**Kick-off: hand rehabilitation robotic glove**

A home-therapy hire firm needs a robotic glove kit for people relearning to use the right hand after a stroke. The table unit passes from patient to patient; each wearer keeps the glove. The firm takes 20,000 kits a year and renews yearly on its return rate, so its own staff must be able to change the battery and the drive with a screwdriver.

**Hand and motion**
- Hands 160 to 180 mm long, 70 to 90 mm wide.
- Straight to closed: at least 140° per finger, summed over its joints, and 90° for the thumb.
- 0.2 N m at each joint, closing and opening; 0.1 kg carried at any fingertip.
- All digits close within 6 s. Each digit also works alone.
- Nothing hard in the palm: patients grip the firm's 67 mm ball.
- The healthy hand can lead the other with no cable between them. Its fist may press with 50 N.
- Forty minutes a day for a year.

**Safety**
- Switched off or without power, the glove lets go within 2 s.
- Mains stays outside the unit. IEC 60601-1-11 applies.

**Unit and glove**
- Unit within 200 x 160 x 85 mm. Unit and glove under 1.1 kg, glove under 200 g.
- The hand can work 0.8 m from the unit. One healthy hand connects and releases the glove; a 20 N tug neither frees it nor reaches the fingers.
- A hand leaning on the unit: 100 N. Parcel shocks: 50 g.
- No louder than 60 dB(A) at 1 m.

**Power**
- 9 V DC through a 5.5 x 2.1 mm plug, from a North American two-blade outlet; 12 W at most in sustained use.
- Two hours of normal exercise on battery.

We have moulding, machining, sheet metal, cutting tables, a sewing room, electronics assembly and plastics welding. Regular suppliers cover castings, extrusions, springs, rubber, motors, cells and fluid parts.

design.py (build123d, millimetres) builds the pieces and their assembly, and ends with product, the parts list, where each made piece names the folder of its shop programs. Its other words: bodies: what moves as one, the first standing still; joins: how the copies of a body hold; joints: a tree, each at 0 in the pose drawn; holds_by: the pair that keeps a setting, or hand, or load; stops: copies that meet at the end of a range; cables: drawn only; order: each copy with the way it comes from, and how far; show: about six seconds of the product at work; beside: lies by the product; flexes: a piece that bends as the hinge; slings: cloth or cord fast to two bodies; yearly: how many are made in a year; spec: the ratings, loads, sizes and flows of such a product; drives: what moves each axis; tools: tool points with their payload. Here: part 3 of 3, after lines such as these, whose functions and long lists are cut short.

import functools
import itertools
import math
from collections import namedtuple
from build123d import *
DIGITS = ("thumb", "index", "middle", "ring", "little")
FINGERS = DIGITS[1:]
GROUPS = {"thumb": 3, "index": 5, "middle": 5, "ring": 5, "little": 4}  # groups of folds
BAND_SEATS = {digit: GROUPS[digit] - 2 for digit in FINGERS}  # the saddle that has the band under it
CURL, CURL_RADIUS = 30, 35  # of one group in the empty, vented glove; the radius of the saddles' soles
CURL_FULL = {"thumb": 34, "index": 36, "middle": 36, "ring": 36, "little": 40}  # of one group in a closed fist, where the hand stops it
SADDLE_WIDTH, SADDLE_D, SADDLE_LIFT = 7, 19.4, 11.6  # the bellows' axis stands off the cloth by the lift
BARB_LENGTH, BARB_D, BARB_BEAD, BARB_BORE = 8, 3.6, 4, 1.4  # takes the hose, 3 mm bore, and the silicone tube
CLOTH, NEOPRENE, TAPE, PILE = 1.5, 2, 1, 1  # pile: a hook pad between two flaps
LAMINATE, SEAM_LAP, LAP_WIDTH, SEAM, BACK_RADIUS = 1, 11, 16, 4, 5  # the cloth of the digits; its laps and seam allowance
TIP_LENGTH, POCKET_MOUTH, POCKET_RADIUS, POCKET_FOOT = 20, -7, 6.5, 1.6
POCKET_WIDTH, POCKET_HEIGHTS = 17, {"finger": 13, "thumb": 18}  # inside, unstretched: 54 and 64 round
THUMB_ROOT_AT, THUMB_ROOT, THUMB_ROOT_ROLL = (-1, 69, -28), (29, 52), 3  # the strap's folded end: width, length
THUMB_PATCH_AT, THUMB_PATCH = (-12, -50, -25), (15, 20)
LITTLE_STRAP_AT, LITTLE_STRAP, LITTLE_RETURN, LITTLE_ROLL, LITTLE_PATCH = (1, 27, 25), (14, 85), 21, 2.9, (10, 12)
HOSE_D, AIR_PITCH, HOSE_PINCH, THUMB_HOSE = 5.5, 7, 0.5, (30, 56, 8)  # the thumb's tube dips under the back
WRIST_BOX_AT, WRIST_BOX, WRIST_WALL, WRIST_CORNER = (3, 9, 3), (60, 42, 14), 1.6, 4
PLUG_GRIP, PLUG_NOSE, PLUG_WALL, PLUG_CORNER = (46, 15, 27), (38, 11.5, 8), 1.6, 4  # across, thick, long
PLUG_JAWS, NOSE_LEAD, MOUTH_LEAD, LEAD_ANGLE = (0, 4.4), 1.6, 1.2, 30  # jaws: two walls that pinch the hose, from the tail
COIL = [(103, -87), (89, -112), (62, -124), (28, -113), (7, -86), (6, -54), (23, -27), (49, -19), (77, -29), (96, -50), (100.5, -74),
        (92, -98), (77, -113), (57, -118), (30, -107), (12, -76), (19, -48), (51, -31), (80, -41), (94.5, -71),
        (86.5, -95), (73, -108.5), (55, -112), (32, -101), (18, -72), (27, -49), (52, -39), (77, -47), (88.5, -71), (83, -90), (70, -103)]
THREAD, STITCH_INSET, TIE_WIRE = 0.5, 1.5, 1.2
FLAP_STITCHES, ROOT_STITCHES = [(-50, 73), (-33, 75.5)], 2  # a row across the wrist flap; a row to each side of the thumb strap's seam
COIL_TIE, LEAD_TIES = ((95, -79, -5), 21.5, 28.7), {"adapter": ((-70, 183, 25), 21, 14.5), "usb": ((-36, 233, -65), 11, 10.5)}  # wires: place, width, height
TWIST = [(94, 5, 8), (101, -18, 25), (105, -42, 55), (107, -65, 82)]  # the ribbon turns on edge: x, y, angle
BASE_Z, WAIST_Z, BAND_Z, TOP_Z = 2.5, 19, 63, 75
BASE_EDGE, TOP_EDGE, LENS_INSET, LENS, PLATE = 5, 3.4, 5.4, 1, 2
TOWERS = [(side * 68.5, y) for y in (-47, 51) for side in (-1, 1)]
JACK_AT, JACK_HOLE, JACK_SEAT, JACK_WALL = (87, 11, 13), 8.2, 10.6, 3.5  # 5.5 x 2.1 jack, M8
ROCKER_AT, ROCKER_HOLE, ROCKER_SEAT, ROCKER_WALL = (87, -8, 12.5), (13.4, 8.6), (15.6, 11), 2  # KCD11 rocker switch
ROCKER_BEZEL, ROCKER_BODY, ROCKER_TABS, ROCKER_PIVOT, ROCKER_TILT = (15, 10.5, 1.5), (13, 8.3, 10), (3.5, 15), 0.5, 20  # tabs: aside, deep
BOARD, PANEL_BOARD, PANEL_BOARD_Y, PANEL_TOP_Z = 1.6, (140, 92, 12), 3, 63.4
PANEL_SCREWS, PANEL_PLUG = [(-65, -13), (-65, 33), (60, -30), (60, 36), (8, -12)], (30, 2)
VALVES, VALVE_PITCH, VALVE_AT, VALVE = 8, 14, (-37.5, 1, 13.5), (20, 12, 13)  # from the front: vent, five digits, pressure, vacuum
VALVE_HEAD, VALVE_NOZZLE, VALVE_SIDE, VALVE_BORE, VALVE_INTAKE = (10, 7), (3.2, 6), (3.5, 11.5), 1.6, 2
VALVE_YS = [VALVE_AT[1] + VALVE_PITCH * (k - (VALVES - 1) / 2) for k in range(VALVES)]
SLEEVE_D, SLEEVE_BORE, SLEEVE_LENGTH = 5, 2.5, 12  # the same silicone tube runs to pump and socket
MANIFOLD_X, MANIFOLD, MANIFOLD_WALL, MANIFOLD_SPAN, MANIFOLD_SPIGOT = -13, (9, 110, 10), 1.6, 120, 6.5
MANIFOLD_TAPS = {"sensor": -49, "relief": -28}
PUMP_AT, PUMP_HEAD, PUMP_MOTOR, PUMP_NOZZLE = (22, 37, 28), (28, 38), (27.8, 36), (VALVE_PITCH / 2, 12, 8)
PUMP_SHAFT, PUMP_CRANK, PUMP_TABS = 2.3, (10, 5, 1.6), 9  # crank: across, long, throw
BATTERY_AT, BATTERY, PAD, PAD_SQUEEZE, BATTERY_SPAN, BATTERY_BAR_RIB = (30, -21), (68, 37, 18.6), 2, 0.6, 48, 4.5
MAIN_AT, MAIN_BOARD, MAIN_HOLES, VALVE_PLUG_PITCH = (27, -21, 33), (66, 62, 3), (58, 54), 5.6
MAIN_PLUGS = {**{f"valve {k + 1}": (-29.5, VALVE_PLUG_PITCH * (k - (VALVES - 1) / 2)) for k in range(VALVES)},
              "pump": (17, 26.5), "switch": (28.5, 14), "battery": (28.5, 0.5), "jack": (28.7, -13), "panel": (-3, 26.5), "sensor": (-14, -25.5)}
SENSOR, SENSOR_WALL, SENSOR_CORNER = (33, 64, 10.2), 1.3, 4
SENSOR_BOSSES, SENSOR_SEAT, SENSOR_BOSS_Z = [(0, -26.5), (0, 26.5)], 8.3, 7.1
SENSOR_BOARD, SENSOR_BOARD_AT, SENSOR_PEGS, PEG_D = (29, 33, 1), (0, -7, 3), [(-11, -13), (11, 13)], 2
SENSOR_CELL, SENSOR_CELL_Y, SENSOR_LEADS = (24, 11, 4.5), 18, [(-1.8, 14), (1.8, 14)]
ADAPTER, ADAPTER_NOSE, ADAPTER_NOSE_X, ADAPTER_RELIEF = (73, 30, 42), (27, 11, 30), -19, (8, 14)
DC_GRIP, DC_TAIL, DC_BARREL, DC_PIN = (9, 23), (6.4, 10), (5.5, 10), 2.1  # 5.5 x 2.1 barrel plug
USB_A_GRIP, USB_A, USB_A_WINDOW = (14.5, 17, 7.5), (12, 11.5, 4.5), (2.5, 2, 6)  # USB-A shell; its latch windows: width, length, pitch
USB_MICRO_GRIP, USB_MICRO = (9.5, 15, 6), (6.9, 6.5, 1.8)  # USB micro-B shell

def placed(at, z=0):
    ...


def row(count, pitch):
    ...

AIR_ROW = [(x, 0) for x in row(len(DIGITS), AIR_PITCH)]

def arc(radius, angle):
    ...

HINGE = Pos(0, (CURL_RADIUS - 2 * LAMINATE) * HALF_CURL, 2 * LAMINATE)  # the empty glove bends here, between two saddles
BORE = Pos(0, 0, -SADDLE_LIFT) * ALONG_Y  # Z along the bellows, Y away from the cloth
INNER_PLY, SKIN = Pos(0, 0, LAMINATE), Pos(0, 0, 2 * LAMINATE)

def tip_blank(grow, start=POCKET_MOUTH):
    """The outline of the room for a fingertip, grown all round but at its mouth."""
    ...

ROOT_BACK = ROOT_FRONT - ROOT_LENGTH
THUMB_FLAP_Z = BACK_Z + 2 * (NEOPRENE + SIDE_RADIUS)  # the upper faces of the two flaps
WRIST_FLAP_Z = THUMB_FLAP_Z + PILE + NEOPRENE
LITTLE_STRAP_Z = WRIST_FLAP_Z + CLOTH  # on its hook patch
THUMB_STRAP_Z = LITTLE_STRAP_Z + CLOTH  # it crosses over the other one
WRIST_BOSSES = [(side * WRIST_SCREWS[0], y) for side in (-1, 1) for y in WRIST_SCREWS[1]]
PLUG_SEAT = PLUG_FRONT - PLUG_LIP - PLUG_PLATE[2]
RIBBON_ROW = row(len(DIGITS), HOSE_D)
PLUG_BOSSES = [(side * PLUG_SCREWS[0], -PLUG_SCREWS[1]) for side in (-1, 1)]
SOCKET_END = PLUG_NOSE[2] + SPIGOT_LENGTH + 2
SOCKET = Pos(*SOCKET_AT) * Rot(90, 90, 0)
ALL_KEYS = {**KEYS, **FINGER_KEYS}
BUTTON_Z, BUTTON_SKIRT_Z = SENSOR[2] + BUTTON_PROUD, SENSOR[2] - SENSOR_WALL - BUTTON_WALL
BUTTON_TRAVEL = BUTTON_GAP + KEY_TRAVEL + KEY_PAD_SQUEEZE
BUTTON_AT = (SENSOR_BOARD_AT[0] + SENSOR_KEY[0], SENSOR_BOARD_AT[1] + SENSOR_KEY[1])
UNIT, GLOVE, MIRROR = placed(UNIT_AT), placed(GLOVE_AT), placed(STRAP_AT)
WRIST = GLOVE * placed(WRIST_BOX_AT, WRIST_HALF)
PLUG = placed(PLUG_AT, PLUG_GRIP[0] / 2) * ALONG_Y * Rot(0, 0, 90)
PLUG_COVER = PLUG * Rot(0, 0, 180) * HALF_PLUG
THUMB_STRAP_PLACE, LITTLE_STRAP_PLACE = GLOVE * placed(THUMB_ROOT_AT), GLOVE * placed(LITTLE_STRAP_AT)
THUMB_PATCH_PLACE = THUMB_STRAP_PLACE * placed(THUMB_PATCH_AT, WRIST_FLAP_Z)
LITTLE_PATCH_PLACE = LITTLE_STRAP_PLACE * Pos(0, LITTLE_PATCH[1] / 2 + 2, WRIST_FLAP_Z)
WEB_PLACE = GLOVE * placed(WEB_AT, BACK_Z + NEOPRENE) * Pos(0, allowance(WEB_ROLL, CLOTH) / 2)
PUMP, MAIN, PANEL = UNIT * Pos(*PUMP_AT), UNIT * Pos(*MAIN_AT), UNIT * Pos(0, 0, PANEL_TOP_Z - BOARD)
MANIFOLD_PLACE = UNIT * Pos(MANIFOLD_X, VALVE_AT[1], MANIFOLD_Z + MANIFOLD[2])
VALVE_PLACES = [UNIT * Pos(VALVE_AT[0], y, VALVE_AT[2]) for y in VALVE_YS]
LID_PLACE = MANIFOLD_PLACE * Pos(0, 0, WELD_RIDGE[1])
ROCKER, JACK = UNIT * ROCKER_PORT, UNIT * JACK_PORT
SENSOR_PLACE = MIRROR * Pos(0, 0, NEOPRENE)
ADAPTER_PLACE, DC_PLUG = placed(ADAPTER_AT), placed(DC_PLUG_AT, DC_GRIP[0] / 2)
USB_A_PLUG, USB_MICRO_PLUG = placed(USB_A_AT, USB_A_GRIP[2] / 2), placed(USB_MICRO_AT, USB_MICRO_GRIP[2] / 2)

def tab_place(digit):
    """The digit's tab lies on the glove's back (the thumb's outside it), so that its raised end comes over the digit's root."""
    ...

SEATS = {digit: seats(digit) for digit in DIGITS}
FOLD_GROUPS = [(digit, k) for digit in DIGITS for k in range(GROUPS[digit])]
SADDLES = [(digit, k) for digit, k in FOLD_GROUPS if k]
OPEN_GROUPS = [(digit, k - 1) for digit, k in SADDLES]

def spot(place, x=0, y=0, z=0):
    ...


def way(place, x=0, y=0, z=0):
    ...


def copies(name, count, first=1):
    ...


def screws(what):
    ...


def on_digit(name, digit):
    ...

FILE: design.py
def group_name(digit, k):
    return f"Bellows-{OPEN_GROUPS.index((digit, k)) + 1}" if (digit, k) in OPEN_GROUPS else on_digit("Bellows tip", digit)


def collar(digit, k):
    """The root fitting, saddle or cap at that seat."""
    if 0 < k < GROUPS[digit]:
        return f"Saddle-{SADDLES.index((digit, k)) + 1}"
    return on_digit("Fingertip cap" if k else "Root fitting", digit)


def back_name(digit, k):
    return f"Finger back-{SADDLES.index((digit, k)) + 1}" if k else on_digit("Knuckle back", digit)


def cloth_name(what, digit):
    """The thumb has cloth of its own size."""
    finger = {"tab": "Knuckle tab", "pocket": "Finger pocket", "stall": "Finger stall", "band": "Finger band"}[what]
    return f"Thumb {what}-1" if digit == "thumb" else f"{finger}-{DIGITS.index(digit)}"


def strip_names(digit):
    """The panels of a digit, each lapped on the one before."""
    return [cloth_name("tab", digit), *(back_name(digit, k) for k in range(GROUPS[digit])), on_digit("Tip panel", digit)]


def tube_names(digit):
    return [collar(digit, 0), *(group_name(digit, k) for k in range(GROUPS[digit])), collar(digit, GROUPS[digit])]


def link_names(digit, k):
    if k == GROUPS[digit]:
        return [collar(digit, k), on_digit("Tip panel", digit), cloth_name("pocket", digit)]
    loops = [cloth_name(what, digit) for what, seat in (("band", BAND_SEATS.get(digit)), ("stall", GROUPS[digit] - 1)) if seat == k]
    return [collar(digit, k), group_name(digit, k), back_name(digit, k), *loops]


def link(digit, k):
    return f"{digit} link {k}" if k else "kit"


def knuckle(digit, k):
    return f"{digit} {k + 1}"


def curl(digits, share):
    """Those digits between straight (0) and fully closed (1): all groups of a digit share one pressure."""
    return {knuckle(digit, k): round(share * CURL_FULL[digit] - CURL, 1) for digit, k in FOLD_GROUPS if digit in digits}


def put(names, direction=(0, 0, 1), travel=90):
    return {"put": [names] if isinstance(names, str) else names, "from": list(direction), "travel": travel}


def cloth_steps(digit):
    """Panels, band, stall and pocket are sewn while the strip lies flat, with nothing stiff on it."""
    chain, strip = SEATS[digit], strip_names(digit)
    band = [put(cloth_name("band", digit), way(chain[0], x=1), 30)] * (digit in FINGERS)
    return [{"put": strip[:1]}, *(put(name, way(seat, z=1), 10) for name, seat in zip(strip[1:], chain)), *band,
            put(cloth_name("stall", digit), way(chain[0], x=1), 35), put(cloth_name("pocket", digit), way(chain[-1], y=1, z=0.2), 35)]


def actuator_steps(digit):
    """Each group of folds takes its saddle and is cemented over the neck before it. The actuator is leak-tested whole before it meets the glove."""
    chain, (root, first, *tube, cap) = SEATS[digit], tube_names(digit)
    steps = [{"put": [root]}, put(first, way(chain[0], y=1), 12)]
    for k, name in enumerate(tube, 1):
        steps += [{"group": f"{digit} folds {k}", "steps": [{"put": [name]}, put(collar(digit, k), way(chain[k], y=-1), 12)]},
                  put(f"@{digit} folds {k}", way(chain[k], y=1), 12)]
    return [*steps, put(cap, way(chain[-1], y=1), 12)]


# ================================================================ tubes and leads
def run(d, finish, *stops, body="kit"):
    """A tube or lead through stops; each is a point, or a point and its direction there."""
    points = [Vector(stop[0] if len(stop) == 2 else stop) for stop in stops]
    course = []
    for k, (stop, point) in enumerate(zip(stops, points)):
        heading = Vector(stop[1]) if len(stop) == 2 else (points[k + 1] - point).normalized() + (point - points[k - 1]).normalized()
        course.append([body, [round(v, 2) for v in point], [round(v, 4) for v in heading.normalized()]])
    return {"d": d, "finish": finish, "through": course}


def port(place, at, heading):
    return spot(place, *at), way(place, *heading)


UP, DOWN = (0, 0, 1), (0, 0, -1)
RIGHT, LEFT, BACK, FRONT = (1, 0, 0), (-1, 0, 0), (0, 1, 0), (0, -1, 0)
ORANGE_THREAD = "#c85c0c fabric"


def hose(digit):
    """One of the five tubes: from the digit's root through the wrist box, round the coil and into the plug."""
    k = DIGITS.index(digit)
    lane, x = (len(DIGITS) - 1) / 2 - k, AIR_ROW[-1 - k][0]
    ribbon = [(px + lane * HOSE_D * math.cos(math.radians(a)), py, HOSE_D / 2 + (lane + 2) * HOSE_D * math.sin(math.radians(a)) + 4 * math.cos(math.radians(a)) ** 4)
              for px, py, a in TWIST]
    ribbon += [(px, py, HOSE_D * (lane + 2.5)) for px, py in COIL[:-1]]
    ribbon.append((*COIL[-1], (ribbon[-1][2] + spot(PLUG, RIBBON_ROW[k])[2]) / 2))
    dip = [spot(GLOVE, *THUMB_HOSE)] * (digit == "thumb")
    return run(HOSE_D, "black plastic", port(SEATS[digit][0] * BORE, (0, 0, ROOT_BACK - BARB_LENGTH), DOWN), *dip,
               *(port(WRIST, (x, y, 0), FRONT) for y in row(2, -WRIST_BOX[1] - 4)), *ribbon,
               *(port(PLUG, (RIBBON_ROW[k], 0, z), UP) for z in (0, PLUG_JAWS[-1] + PLUG_WALL)), port(PLUG, (-x, 0, PLUG_SEAT - BARB_LENGTH), UP))


def stitching(place, size, top):
    """The box of stitches that holds a hook patch under the end of its strap."""
    x, y, z = size[0] / 2 - STITCH_INSET, size[1] / 2 - STITCH_INSET, top - WRIST_FLAP_Z + THREAD / 2
    sides = [((x, 2 - y), (x, y - 2), BACK), ((x - 2, y), (2 - x, y), LEFT), ((-x, y - 2), (-x, 2 - y), FRONT), ((2 - x, -y), (x - 2, -y), RIGHT)]
    stops = [port(place, (*end, z), heading) for *ends, heading in sides for end in ends]
    return run(THREAD, ORANGE_THREAD, *stops, stops[0])


def stitch_row(place, start, end):
    heading = (end[0] - start[0], end[1] - start[1], 0)
    return run(THREAD, ORANGE_THREAD, *(port(place, (*at, THREAD / 2), heading) for at in (start, end)))


def pocket_seam(digit):
    """The stitches that show on the tip panel, round the cap."""
    *_, (x, y, radius), _ = tip_blank(LAMINATE + SEAM - STITCH_INSET)
    start, slant = SADDLE_WIDTH / 2 + THREAD, radius * (1 - math.sqrt(0.5))
    stops = [((x, start), BACK), ((x, y - radius), BACK), ((x - slant, y - slant), (-1, 1, 0)), ((0, y), LEFT),
             ((slant - x, y - slant), (-1, -1, 0)), ((-x, y - radius), FRONT), ((-x, start), FRONT)]
    return run(THREAD, ORANGE_THREAD, *(port(SEATS[digit][-1] * INNER_PLY, (*at, -THREAD / 2), heading) for at, heading in stops), body=link(digit, GROUPS[digit]))


def twist_tie(at, width, height, finish, *tail):
    """A wire round a coiled hose or lead."""
    x, corner = width / 2, 4
    stops = [((-x, 0, TIE_WIRE), UP), ((-x, 0, height - corner), UP), ((corner - x, 0, height), RIGHT), ((x - corner, 0, height), RIGHT), ((x, 0, height - corner), DOWN)]
    stops += [((x + dx, y, z), heading) for (dx, y, z), heading in tail or [((0, 0, TIE_WIRE), DOWN)]]
    return run(TIE_WIRE, finish, *(port(placed(at), *stop) for stop in stops))


def valve_top(k):
    return port(VALVE_PLACES[k], (VALVE_SIDE[0], 0, VALVE_SIDE[1]), UP)


def valve_tube(k, end):
    """From the valve's upper port, a quarter circle up to the level of its other end."""
    start, goal, heading = Vector(valve_top(k)[0]), Vector(end[0]), Vector(end[1])
    rise = goal.Z - start.Z
    aim = (goal - start - Vector(UP) * rise - heading * rise / 5).normalized()
    return run(SLEEVE_D, "white rubber", valve_top(k), (tuple(start + (aim + Vector(UP)) * rise), tuple(aim)), end)


def main_plug(name, heading=DOWN, x=0, y=0, z=BOARD):
    px, py = MAIN_PLUGS[name]
    return port(MAIN, (px + x, py + y, z), heading)


def over_to(start, name, **where):
    """From an upward run, a half circle over into a plug of the main board."""
    end = main_plug(name, **where)
    a, b = Vector(start), Vector(*end[0][:2], start[2])
    return (start, UP), (tuple((a + b) / 2 + Vector(UP) * (b - a).length / 2), tuple(b - a)), (tuple(b), DOWN), end


def valve_lead(k, side, colour):
    """It turns up behind the valve, runs between the tubes and drops into its plug."""
    y, plug = VALVE_YS[k] + (VALVE_PITCH / 2 if k < VALVES - 1 else -VALVE_PITCH / 2) + side, f"valve {k + 1}"
    to = MAIN_AT[1] + MAIN_PLUGS[plug][1] + side
    near, up = math.copysign(4, y - VALVE_YS[k]) + 0.7 * side, 0 if k < VALVES - 1 else 2  # the last one shares its neighbour's lane
    aside = 4 if k >= VALVES - 3 else 0  # the last three rise in front of the pump's tubes
    return run(1.1, colour, port(VALVE_PLACES[k], (-VALVE[0], near, 5), LEFT), port(UNIT, (-63, (y + VALVE_YS[k] + near) / 2, 24), UP), port(UNIT, (-57, y, 31.5 + up), RIGHT),
               port(UNIT, (-32, y, 31.5 + up), RIGHT), port(UNIT, (-22 - up, y - aside, 41), UP), port(UNIT, (-12, (y + to) / 2, 53 + up), (1, (to - y) / 12, 0)),
               main_plug(plug, y=side * 0.75, z=BOARD + 9), main_plug(plug, y=side * 0.75))

def panel_lead(x, colour):
    """It lies in a loop over the main board, so that the top can be laid aside before it is unplugged."""
    (x0, y0), (x1, y1) = (MAIN_AT[0] + MAIN_PLUGS["panel"][0] + x, MAIN_AT[1] + MAIN_PLUGS["panel"][1]), (PANEL_PLUG[0] + x, PANEL_PLUG[1])
    low, radius, far = MAIN_AT[2] + BOARD + 9.8, 3.6, -40
    loop = (((x0, y0, low - radius), UP), ((x0, y0 - radius, low), FRONT), ((x1, far, low), FRONT), ((x1, far - radius, low + radius), UP),
            ((x1, far, low + 2 * radius), BACK), ((x1, y1 - radius, low + 2 * radius), BACK), ((x1, y1, low + 3 * radius), UP))
    return run(1.1, colour, main_plug("panel", UP, x=x), *(port(UNIT, *stop) for stop in loop), port(PANEL, (x1, y1, 0), UP))


POLES = ((-1, "red plastic"), (1, "black plastic"))
ADAPTER_LEAD = [(-89, 232, 14), (-80, 212, 9), (-72, 188, 8), (-57, 172, 7), (-54, 160, 6), (-66, 163, 4), (-82, 188, 2), (-93, 211, 2), (-86, 227, 2), (-72, 220, 2),
                (-65, 195, 2), (-58, 178, 2), (-63, 166, 9), (-74, 176, 11), (-84, 196, 6), (-89, 213, 6), (-82, 223, 6), (-73, 211, 6), (-66, 190, 11),
                (-55, 165, 12), (-50, 143, 4), (-56, 120, 2), (-76, 108, 2), (-99, 113, 2)]
USB_LEAD = [(-40, 236, 5), (-56, 240, 2), (-67, 231, 1.5), (-58, 222, 1.5), (-36, 232, 1.5), (-19, 247, 1.5), (-3, 255, 1.5), (3, 248, 2), (-7, 247, 6), (-24, 243, 9),
            (-38, 231, 8), (-54, 226, 4.5), (-62, 231, 4.5), (-53, 237, 5)]

# Supply rails, all:
#   9 V, 2.5 A  wall adapter -> barrel plug -> DC jack -> main board J12: fuse, two-way surge diode, reverse-polarity MOSFET, 0.5 A two-cell charger
#   7.4 V, 2 A  battery pack (protected, with thermistor) -> J10, fuse; through the rocker on J11, which cuts off all but the charger, to the drivers
#   3.3 V, 0.15 A  regulator on the main board -> controller, pressure sensor, receiver, and through J13 the panel board (I2C)
#   3.7 V       cell of the mirror sensor, charged from 5 V through the USB lead; its transmitter is powered only while it sends
# Each power lead fits one header only: pump J9 JST XH 2-way, battery J10 XH 3-way, rocker J11 XH 4-way, jack J12 XA 2-way; all bear 3 A.
# Pump motor, 0.8 A: MOSFET Q9, a 16 V resettable fuse that trips if it jams, J9 with the red lead on pin 1.
# Valves, 0.13 A each: vent Q1, J1; thumb to little finger Q2 to Q6, J2 to J6; pressure Q7, J7; vacuum Q8, J8.
# The controller pulses the loads to 7.4 V, holds a valve at 60 %, and stops the pump at 100 or -60 kPa: 7.4 W on average, 2.6 h on a charge.
# Air: pump outlet and inlet -> pressure and vacuum valve -> manifold (vent valve, relief valve, sensor) -> finger valves -> socket -> plug -> hose -> bellows.
# Both powered, those two valves join the outlet to the manifold and let the inlet breathe; unpowered, they join the inlet to it and vent the outlet.
# A powered finger valve shuts its digit off, and so holds it open or closed while the others work.
# The vent valve is held shut only while an exercise runs. The rocker, a flat battery, a blown fuse or the watchdog's reset drops it and the finger valves,
# and every digit is then open to the air through the manifold: pressure and vacuum are both gone in about a second.
cables = [
    *(hose(digit) for digit in DIGITS),
    *(valve_tube(k, port(UNIT * SOCKET, (x, 0, SOCKET_END + BARB_LENGTH), DOWN)) for k, (x, _) in enumerate(AIR_ROW, 1)),
    *(valve_tube(VALVES - 2 + k, port(PUMP, (-PUMP_HEAD[0] - PUMP_NOZZLE[2], y, PUMP_NOZZLE[1]), RIGHT)) for k, y in enumerate(row(2, VALVE_PITCH))),
    run(4, "white rubber", port(LID_PLACE, (0, MANIFOLD_TAPS["sensor"], MANIFOLD_WALL + MANIFOLD_SPIGOT), UP),
        *over_to(spot(MANIFOLD_PLACE, 0, MANIFOLD_TAPS["sensor"], 24), "sensor")),
    *(valve_lead(k, side, colour) for k in range(VALVES) for side, colour in POLES),
    *(run(1.4, colour, port(PUMP, (PUMP_MOTOR[1] + 4, -side * PUMP_TABS, 0), RIGHT), port(PUMP, (PUMP_MOTOR[1] + 10, -side * PUMP_TABS / 2 - 4, 9), UP),
          port(PUMP, (PUMP_MOTOR[1] - 4, -side * 2 - 16, 24 + side * 1.5), (-1, -1, 0)),
          main_plug("pump", x=-side * 1.25, z=BOARD + 9), main_plug("pump", x=-side * 1.25)) for side, colour in POLES),
    *(run(1.4, colour, port(ROCKER, (side * ROCKER_TABS[0], 0, -ROCKER_TABS[1]), DOWN), port(UNIT, (66.5, ROCKER_AT[1] + side * 3, ROCKER_AT[2] + 6), UP),
          *over_to(spot(UNIT, 66.5, ROCKER_AT[1] + side * 3, 44), "switch", y=side * 1.25)) for side, colour in POLES),
    *(run(1.4, colour, port(JACK, (side * 2, 0, -13), DOWN), *(port(UNIT, (68 + side, JACK_AT[1] + side * 2, z), UP) for z in (JACK_AT[2] + 7, 46)),
          port(UNIT, (65 + side, 0, 55 - side), (-0.25, -1, 0)), port(UNIT, (58 + side, -25, 55 - side), (-0.25, -1, 0)),
          main_plug("jack", y=side * 1.25, z=BOARD + 10), main_plug("jack", y=side * 1.25)) for side, colour in POLES),
    *(run(1.4, colour, port(UNIT, (BATTERY_AT[0] + BATTERY[0] / 2, BATTERY_AT[1] + y, 15), RIGHT), port(UNIT, (70, BATTERY_AT[1] + y, 22), UP),
          *over_to(spot(UNIT, 68, BATTERY_AT[1] + y, 44), "battery", y=y * 1.25))
      for y, colour in ((-2, "red plastic"), (0, "yellow plastic"), (2, "black plastic"))),
    *(panel_lead(x, colour) for x, colour in zip(row(4, 2), ("white plastic", "yellow plastic", "red plastic", "black plastic"))),
    *(run(0.8, colour, port(SENSOR_PLACE, (x, SENSOR_CELL_Y - SENSOR_CELL[1] / 2, SENSOR_WALL + 3.3), (0, -1, 0.8)),
          port(SENSOR_PLACE * Pos(*SENSOR_BOARD_AT), (x, y, SENSOR_BOARD[2]), (0, -1, -1.2))) for (x, y), (_, colour) in zip(SENSOR_LEADS, POLES)),
    run(3.2, "black plastic", port(ADAPTER_PLACE, (ADAPTER[0] / 2 + ADAPTER_RELIEF[1], 0, ADAPTER[2] / 2), RIGHT), *ADAPTER_LEAD,
        port(DC_PLUG, (0, -DC_GRIP[1] - DC_TAIL[1], 0), BACK)),
    run(2.4, "white plastic", port(USB_A_PLUG, (0, -USB_A_GRIP[1] - 4, 0), FRONT), *USB_LEAD, port(USB_MICRO_PLUG, (0, -USB_MICRO_GRIP[1] - 4, 0), BACK)),
    stitching(THUMB_PATCH_PLACE, THUMB_PATCH, THUMB_STRAP_Z + CLOTH), stitching(LITTLE_PATCH_PLACE, LITTLE_PATCH, LITTLE_STRAP_Z + CLOTH),
    *(pocket_seam(digit) for digit in DIGITS), stitch_row(GLOVE * Pos(0, 0, WRIST_FLAP_Z), *FLAP_STITCHES),
    *(stitch_row(THUMB_STRAP_PLACE * Pos(x, 0, THUMB_FLAP_Z + 2 * (CLOTH + THUMB_ROOT_ROLL)), (0, STITCH_INSET), (0, THUMB_ROOT[1] - STITCH_INSET))
      for x in (-ROOT_STITCHES, ROOT_STITCHES)),
    twist_tie(*COIL_TIE, "black plastic", ((1, -3, COIL_TIE[2] / 2), (0.1, -0.5, -0.8)), ((5, -18, TIE_WIRE), (0.3, -1, -0.3))),
    twist_tie(*LEAD_TIES["adapter"], "black plastic"), twist_tie(*LEAD_TIES["usb"], "white plastic"),
]

BLACK, GLOSS, ORANGE = "#17171a plastic", "#0c0c0e plastic", "#e8702a plastic"
BLACK_CLOTH, ORANGE_CLOTH = "#121216 fabric", "#ee7a14 fabric"
PUMP_UNIT = "diaphragm air pump, 150 and -65 kPa, brushed DC motor 7.4 V 6 W with suppression capacitors, 6 L/min"
TWO_PORT_VALVE = "two-port solenoid air valve, normally open, 7.4 V 1 W"
ROCKER_UNIT = "snap-in rocker switch KCD11, 15 x 10.5, on-off, 3 A"
ADAPTER_UNIT, DC_UNIT = "wall adapter 100-240 V, 9 V 2.5 A, class II", "DC barrel plug 5.5 x 2.1, moulded on the adapter's lead"
USB_A_UNIT, USB_MICRO_UNIT = "USB-A plug, moulded on the charging lead", "USB micro-B plug, moulded on the charging lead"

VALVE_NAMES = ["Vent valve-1", *copies("Finger valve", len(DIGITS)), "Pressure valve-1", "Vacuum valve-1"]
WRIST_SCREW_NAMES = copies("Small screw", len(WRIST_BOSSES))
SENSOR_SCREW_NAMES = copies("Small screw", len(SENSOR_BOSSES), 1 + len(WRIST_BOSSES))
PLUG_SCREW_NAMES = copies("Small screw", len(PLUG_BOSSES), 1 + len(WRIST_BOSSES) + len(SENSOR_BOSSES))


def made(folder, material, finish, **more):
    return {"folder": folder, "material": material, "finish": finish, **more}


def bought(name, material, finish, grams):
    return {"bought": name, "material": material, "finish": finish, "grams": grams}


product = {
    "name": "Pneumatic hand rehabilitation robot glove",
    "yearly": 20000,
    "pieces": {
        "Base": made("base", "ABS", BLACK),
        "Wall shell": made("wall_shell", "ABS", ORANGE),
        "Top frame": made("top_frame", "ABS", GLOSS),
        "Lens": made("lens", "PC", "smoked black clear"),
        "Panel board": made("panel_board", "FR4", "white"),
        "Main board": made("main_board", "FR4", "green"),
        "Battery pad": made("battery_pad", "foam", "dark grey foam"),
        "Battery bar": made("battery_bar", "ABS", BLACK),
        "Pump sleeve": made("pump_sleeve", "foam", "dark grey foam"),
        "Pump clamp": made("pump_clamp", "ABS", BLACK),
        "Valve bar": made("valve_bar", "ABS", BLACK),
        "Sleeve": made("sleeve", "silicone", "white rubber"),
        "Manifold": made("manifold", "ABS", "white plastic"),
        "Manifold lid": made("manifold_lid", "ABS", "white plastic"),
        "Air socket": made("air_socket", "ABS", BLACK),
        "Glove body": made("glove_body", "fabric", BLACK_CLOTH),
        "Binding": made("binding", "fabric", "#24242a fabric"),
        "Thumb strap root": made("thumb_strap_root", "fabric", ORANGE_CLOTH),
        "Thumb strap": made("thumb_strap", "fabric", ORANGE_CLOTH),
        "Thumb hook patch": made("thumb_patch", "fabric", BLACK_CLOTH),
        "Little strap": made("little_strap", "fabric", ORANGE_CLOTH),
        "Little hook patch": made("little_patch", "fabric", BLACK_CLOTH),
        "Hook pad": made("hook_pad", "fabric", BLACK_CLOTH),
        "Thumb tab": made("thumb_tab", "fabric", BLACK_CLOTH),
        "Knuckle tab": made("knuckle_tab", "fabric", BLACK_CLOTH),
        "Root fitting": made("root_fitting", "ABS", BLACK),
        # Polyether TPU of 85 Shore A
        "Bellows": made("bellows", "TPU", BLACK, flexible=True),
        "Bellows tip": made("bellows_tip", "TPU", BLACK, flexible=True),
        # Woven polyester that does not stretch, as are the tip panels and the thumb's tab
        "Knuckle back": made("finger_back", "fabric", BLACK_CLOTH),
        "Finger back": made("finger_back", "fabric", ORANGE_CLOTH),
        "Saddle": made("saddle", "ABS", BLACK),
        "Fingertip cap": made("tip_cap", "ABS", BLACK),
        "Tip panel": made("tip_panel", "fabric", ORANGE_CLOTH),
        "Finger pocket": made("tip_pocket", "fabric", ORANGE_CLOTH),
        "Finger stall": made("finger_stall", "fabric", ORANGE_CLOTH),
        "Finger band": made("finger_band", "fabric", ORANGE_CLOTH),
        "Thumb pocket": made("thumb_pocket", "fabric", ORANGE_CLOTH),
        "Thumb stall": made("thumb_stall", "fabric", ORANGE_CLOTH),
        "Thumb web": made("thumb_web", "fabric", ORANGE_CLOTH),
        "Box patch": made("box_patch", "fabric", BLACK_CLOTH),
        "Wrist box": made("wrist_box", "ABS", GLOSS),
        "Wrist cover": made("wrist_cover", "ABS", GLOSS),
        "Plug grip": made("plug_grip", "ABS", BLACK),
        "Plug cover": made("plug_cover", "ABS", BLACK),
        "Plug core": made("plug_core", "ABS", BLACK),
        "Mirror strap": made("mirror_strap", "fabric", BLACK_CLOTH),
        "Sensor case": made("sensor_case", "ABS", BLACK),
        "Sensor lid": made("sensor_lid", "ABS", BLACK),
        "Sensor button": made("sensor_button", "ABS", BLACK),
        "Key pad": made("key_pad", "rubber", "black rubber"),
        "Sensor board": made("sensor_board", "FR4", "green"),
        "Leaflet": made("leaflet", "card", "#e4e2ec card"),
        "Screw": {"bought": "TAPPING 2.9x9.5"},
        "Small screw": {"bought": "TAPPING 2.2x6.5"},
        "Foot": {"bought": "FOOT 12x3"},
        "O-ring": {"bought": "ORING 3.5x1"},
        "DC jack": {"bought": "JACK 5.5x2.1"},
        "Jack nut": {"bought": "ISO4035 M8x1"},
        "Rocker switch": bought(ROCKER_UNIT, "PA6", BLACK, 1.6),
        "Rocker": bought(ROCKER_UNIT, "PA6", BLACK, 0.4),
        "Touch spring": bought("touch key spring 10.4 across, 10 free, nickel-plated", "spring steel", "nickel", 0.25),
        "Battery pack": bought("Li-ion battery pack 2 x 18650, 7.4 V 2.6 Ah, with protection board and thermistor", "PVC", "#2a62c4 plastic", 96),
        "Pump head": bought(PUMP_UNIT, "acetal (POM)", "#2c2c30 plastic", 48),
        "Pump motor": bought(PUMP_UNIT, "steel", "zinc steel", 88),
        "Pump rotor": bought(PUMP_UNIT, "steel", "brass", 5),
        "Vent valve": bought(TWO_PORT_VALVE, "steel", "zinc steel", 15),
        "Finger valve": bought(TWO_PORT_VALVE, "steel", "zinc steel", 15),
        "Pressure valve": bought("three-port solenoid air valve, normally closed, 7.4 V 1 W", "steel", "zinc steel", 15),
        "Vacuum valve": bought("three-port solenoid air valve, normally open, 7.4 V 1 W", "steel", "zinc steel", 15),
        "Relief valve": bought("spring relief valve 120 kPa", "acetal (POM)", "white plastic", 2),
        "Silencer": bought("porous push-on exhaust silencer", "HDPE", "white plastic", 0.4),
        "Sensor cell": bought("LiPo cell 3.7 V 0.09 Ah with protection board and series PTC thermistor", "aluminium", "aluminium", 2.4),
        "Adapter": bought(ADAPTER_UNIT, "PC-ABS V0", "#26262a plastic", 88),
        "Mains blade": bought(ADAPTER_UNIT, "brass", "nickel", 1.2),
        "DC plug": bought(DC_UNIT, "PVC", BLACK, 3),
        "DC barrel": bought(DC_UNIT, "brass", "nickel", 1.5),
        "USB-A plug": bought(USB_A_UNIT, "PVC", "white plastic", 3),
        "USB-A shell": bought(USB_A_UNIT, "steel", "nickel", 1.5),
        "Micro USB plug": bought(USB_MICRO_UNIT, "PVC", "white plastic", 1.5),
        "Micro USB shell": bought(USB_MICRO_UNIT, "steel", "nickel", 0.4),
        "Spiked ball": bought("spiked massage ball 67 mm, hollow", "PVC", "#0a80dc plastic", 30),
    },
    "bodies": {
        "kit": ["Base-1"],
        "pump rotor": ["Pump rotor-1"],
        "rocker": ["Rocker-1"],
        "mirror button": ["Sensor button-1", "Key pad-1"],
        **{link(digit, k + 1): link_names(digit, k + 1) for digit, k in FOLD_GROUPS},
    },
    "joins": [
        ["Lens-1", "Top frame-1", "glue"],
        *([name, "Base-1", "glue"] for name in (*copies("Foot", len(TOWERS)), "Battery pad-1")),
        *([name, "Panel board-1", "solder"] for name in copies("Touch spring", len(ALL_KEYS))),
        ["Rocker switch-1", "Base-1", "snap"],
        ["Pump sleeve-1", "Pump motor-1", "glue"],
        ["Manifold lid-1", "Manifold-1", "weld"],  # ultrasonic
        *([f"Sleeve-{k + 1}", other, "press"] for k, name in enumerate(VALVE_NAMES) for other in (name, "Manifold-1")),
        ["Sleeve-9", "Manifold lid-1", "press"], ["Sleeve-9", "Relief valve-1", "press"],
        ["Silencer-1", "Pressure valve-1", "press"],
        *([name, "Glove body-1", "sew"] for name in ("Binding-1", "Thumb strap root-1", "Thumb web-1", "Hook pad-1", "Box patch-1")),
        ["Box patch-1", "Wrist box-1", "glue"],
        ["Thumb strap-1", "Thumb strap root-1", "sew"], ["Thumb hook patch-1", "Thumb strap-1", "sew"],
        ["Little strap-1", back_name("ring", 0), "sew"], ["Little hook patch-1", "Little strap-1", "sew"],
        *([cloth_name("tab", digit), other, "sew"] for digit in DIGITS for other in ("Glove body-1", collar(digit, 0))),
        *([collar(digit, 0), "Glove body-1", "sew"] for digit in FINGERS),
        *([*lap, "sew"] for digit in DIGITS for lap in itertools.pairwise([*strip_names(digit), cloth_name("pocket", digit)])),
        *([panel, collar(digit, k + 1), "sew"] for digit, k in FOLD_GROUPS for panel in strip_names(digit)[k + 1:k + 3]),
        *([cloth_name("band", digit), back_name(digit, BAND_SEATS[digit]), "sew"] for digit in FINGERS),
        *([cloth_name("stall", digit), other, "sew"] for digit in DIGITS for other in (strip_names(digit)[-2], cloth_name("pocket", digit))),
        *([*lap, "glue"] for digit in DIGITS for lap in itertools.pairwise(tube_names(digit))),  # polyurethane solvent cement
        *([group_name(digit, k), collar(digit, k), "glue"] for digit, k in SADDLES),
        ["Key pad-1", "Sensor button-1", "glue"],
        ["Sensor cell-1", "Sensor case-1", "glue"], ["Sensor case-1", "Mirror strap-1", "glue"], ["Hook pad-2", "Mirror strap-1", "sew"],
    ],
    # Each group of folds grows beside the cloth. The hinges are those of the empty glove; worn, it turns about the finger's joints, 8 mm further in
    "joints": [
        *({"name": knuckle(digit, k), "type": "hinge", "on": link(digit, k), "moves": link(digit, k + 1),
           "at": spot(SEATS[digit][k] * HINGE), "axis": way(SEATS[digit][k], x=1),
           "range": [-CURL, CURL_FULL[digit] - CURL], "flexes": group_name(digit, k)} for digit, k in FOLD_GROUPS),
        {"name": "pump", "type": "hinge", "on": "kit", "moves": "pump rotor", "at": spot(PUMP), "axis": way(PUMP, x=1)},
        {"name": "main switch", "type": "hinge", "on": "kit", "moves": "rocker", "at": spot(ROCKER, z=ROCKER_PIVOT), "axis": way(ROCKER, y=1),
         "range": [0, 2 * ROCKER_TILT], "holds_by": ["Rocker switch-1", "Rocker-1"]},
        {"name": "mirror key", "type": "slide", "on": "kit", "moves": "mirror button", "at": spot(SENSOR_PLACE, *BUTTON_AT, BUTTON_Z), "axis": list(DOWN),
         "range": [0, BUTTON_TRAVEL]},
    ],
    "stops": [{"joint": "mirror key", "at": BUTTON_TRAVEL, "between": ["Sensor button-1", "Sensor board-1"]}],
    "slings": [[back_name(digit, k), link(digit, k), link(digit, k + 1)] for digit, k in FOLD_GROUPS]
    + [[cloth_name("stall", digit), link(digit, count - 1), link(digit, count)] for digit, count in GROUPS.items()],
    # Five air channels, one a digit, of 190 mm2. Closing, 100 kPa push with 19 N against the woven back strip, 13.6 mm off the bellows' axis: 0.25 N m.
    # Opening, -60 kPa draw the pocket onto the fingertip with 11 N; the bones are then the strut, 21.6 mm off that axis. That gives 0.22 N m on the
    # curled finger, and 0.11 on the straight one, where the folds have closed. A stroke takes 5 s.
    # The folds stay round under a full vacuum; at 100 kPa a group bows by 1.4 mm, and its wall stretches by 10 %.
    "drives": [
        *({"joint": knuckle(digit, k), "by": [group_name(digit, k), collar(digit, k + 1)], "rated": 0.2, "peak": 0.25,
           "speed": round(CURL_FULL[digit] / 5, 1)} for digit, k in FOLD_GROUPS),
        {"joint": "pump", "by": ["Pump motor-1", "Pump rotor-1"], "rated": 0.01, "peak": 0.04, "speed": 21000},
    ],
    "tools": [{"on": cloth_name("pocket", digit), "at": spot(SEATS[digit][-1] * SKIN, 0, TIP_LENGTH / 2, POCKET_HEIGHTS.get(digit, POCKET_HEIGHTS["finger"])),
               "payload_kg": 0.1} for digit in DIGITS],
    "cables": cables,
    "beside": ["Wrist cover-1", "Mirror strap-1", "Adapter-1", "USB-A plug-1", "Spiked ball-1", "Leaflet-1"],
    "order": [
        {"put": ["Base-1"]},
        put("DC jack-1", way(JACK, z=1), 30), put("Jack nut-1", way(JACK, z=-1), 12), put(["Rocker switch-1", "Rocker-1"], way(ROCKER, z=1), 30),
        put("Battery pad-1"), put("Battery pack-1"), put("Battery bar-1"), put(screws("battery")),
        {"group": "valves", "steps": [
            {"put": ["Manifold-1"]}, put("Manifold lid-1", UP, 20), put(copies("Sleeve", VALVES), way(UNIT, x=-1), 20),
            put(VALVE_NAMES, way(UNIT, x=-1), 20), put("Silencer-1", way(UNIT, x=-1), 20), put("Sleeve-9", UP, 20), put("Relief valve-1", UP, 20)]},
        put("@valves"), put(screws("manifold")), put("Valve bar-1"), put(screws("valve bar")),
        {"group": "pump", "steps": [{"put": ["Pump head-1", "Pump motor-1", "Pump rotor-1"]}, put("Pump sleeve-1", way(UNIT, x=1), 45)]},
        put("@pump"), put("Pump clamp-1"), put(screws("pump")),
        put("Main board-1"), put(screws("main board")),
        {"group": "wall", "steps": [
            {"put": ["Wall shell-1"]}, put("Air socket-1", way(UNIT, x=1), 40), put(screws("socket"), DOWN, 40)]},
        put("@wall"),
        {"group": "top", "steps": [
            {"put": ["Top frame-1"]},
            {"group": "panel", "steps": [{"put": ["Panel board-1"]}, put(copies("Touch spring", len(ALL_KEYS)), UP, 15)]},
            put("@panel", DOWN, 30), put(screws("panel"), DOWN, 30), put("Lens-1", UP, 10)]},
        put("@top", UP, 40), put(screws("case"), DOWN, 70), put(copies("Foot", len(TOWERS)), DOWN, 10),
        *({"group": digit, "steps": cloth_steps(digit)} for digit in DIGITS),
        *({"group": f"{digit} actuator", "steps": actuator_steps(digit)} for digit in DIGITS),
        {"group": "wrist box", "steps": [{"put": ["Wrist cover-1"]}, put("Wrist box-1", UP, 15), put(WRIST_SCREW_NAMES, UP, 20), put("Box patch-1", UP, 10)]},
        {"group": "little strap", "steps": [{"put": ["Little strap-1"]}, put("Little hook patch-1", DOWN, 25)]},
        {"group": "thumb strap", "steps": [{"put": ["Thumb strap-1"]}, put("Thumb hook patch-1", DOWN, 10), put("Thumb strap root-1", way(THUMB_STRAP_PLACE, y=1), 20)]},
        {"group": "glove", "steps": [
            {"put": ["Glove body-1"]}, put("Binding-1", UP, 10), put("Hook pad-1", way(GLOVE, y=-1), 60), put("Thumb web-1", way(WEB_PLACE, y=1), 30),
            *(put(f"@{digit}", way(tab_place(digit)[0], y=1), 150) for digit in (*reversed(FINGERS), "thumb")),
            put("@little strap", way(LITTLE_STRAP_PLACE, y=-1, z=0.5), 120),
            put("@thumb strap", way(THUMB_STRAP_PLACE, y=-1, z=0.5), 120),
            # The stiff parts go on last: root fittings, saddles and caps are tacked through their holes
            *(put(f"@{digit} actuator", way(SEATS[digit][0] * arc(CURL_RADIUS, CURL * GROUPS[digit] / 2), z=-1), 70) for digit in DIGITS),
            put("@wrist box", DOWN, 30)]},
        put("@glove", UP, 120),
        {"group": "plug core", "steps": [{"put": ["Plug core-1"]}, put(copies("O-ring", len(DIGITS)), way(PLUG, z=1), 10)]},
        {"group": "plug", "steps": [{"put": ["Plug grip-1"]}, *(put(names, way(PLUG_COVER, z=1), 20) for names in ("@plug core", "Plug cover-1", PLUG_SCREW_NAMES))]},
        put("@plug"),
        {"group": "button", "steps": [{"put": ["Sensor button-1"]}, put("Key pad-1", DOWN, 10)]},
        {"group": "sensor", "steps": [{"put": ["Sensor case-1"]}, put(["Sensor board-1", "Sensor cell-1"], UP, 15),
                                     put("@button", UP, 15), put("Sensor lid-1", UP, 15), put(SENSOR_SCREW_NAMES, UP, 15)]},
        {"group": "mirror", "steps": [{"put": ["Mirror strap-1"]}, put("Hook pad-2", way(MIRROR, x=-1), 45), put("@sensor", way(MIRROR, x=-1), 45)]},
        put("@mirror"),
        put(["Adapter-1", *copies("Mains blade", 2)]), put(["DC plug-1", "DC barrel-1"]),
        put(["USB-A plug-1", "USB-A shell-1"]), put(["Micro USB plug-1", "Micro USB shell-1"]), put(["Spiked ball-1", "Leaflet-1"]),
    ],
    "show": [
        {"move": {"main switch": 2 * ROCKER_TILT}, "seconds": 0.2},
        {"move": {**curl(DIGITS, 0), "pump": 720}, "seconds": 1.8},
        *({"move": {**curl([digit], 0.85), "pump": 1080 + 360 * k}, "seconds": 0.7} for k, digit in enumerate(reversed(DIGITS))),
        {"move": {**curl(DIGITS, 0.2), "pump": 3240}, "seconds": 1.2},
        {"move": {**dict.fromkeys(curl(DIGITS, 0), 0), "pump": 3960}, "seconds": 1.2},
    ],
    "spec": {
        "grams": 920,
        "volts": 9, "watts": 12, "run_hours": 2,
        "loads": [{"in": "Manifold-1", "bar": 1.2},
                  {"on": "Top frame-1", "newtons": 100, "way": list(DOWN), "at": spot(UNIT, z=TOP_Z - LENS)}],  # a hand that leans on the panel
        "flows": [{"of": "air", "bar": 1.2, "in": spot(SEATS[digit][0] * BORE, z=ROOT_BACK - BARB_LENGTH + 1), "out": spot(SEATS[digit][-1] * BORE), "bore": 1.3}
                  for digit in DIGITS],
    },
}
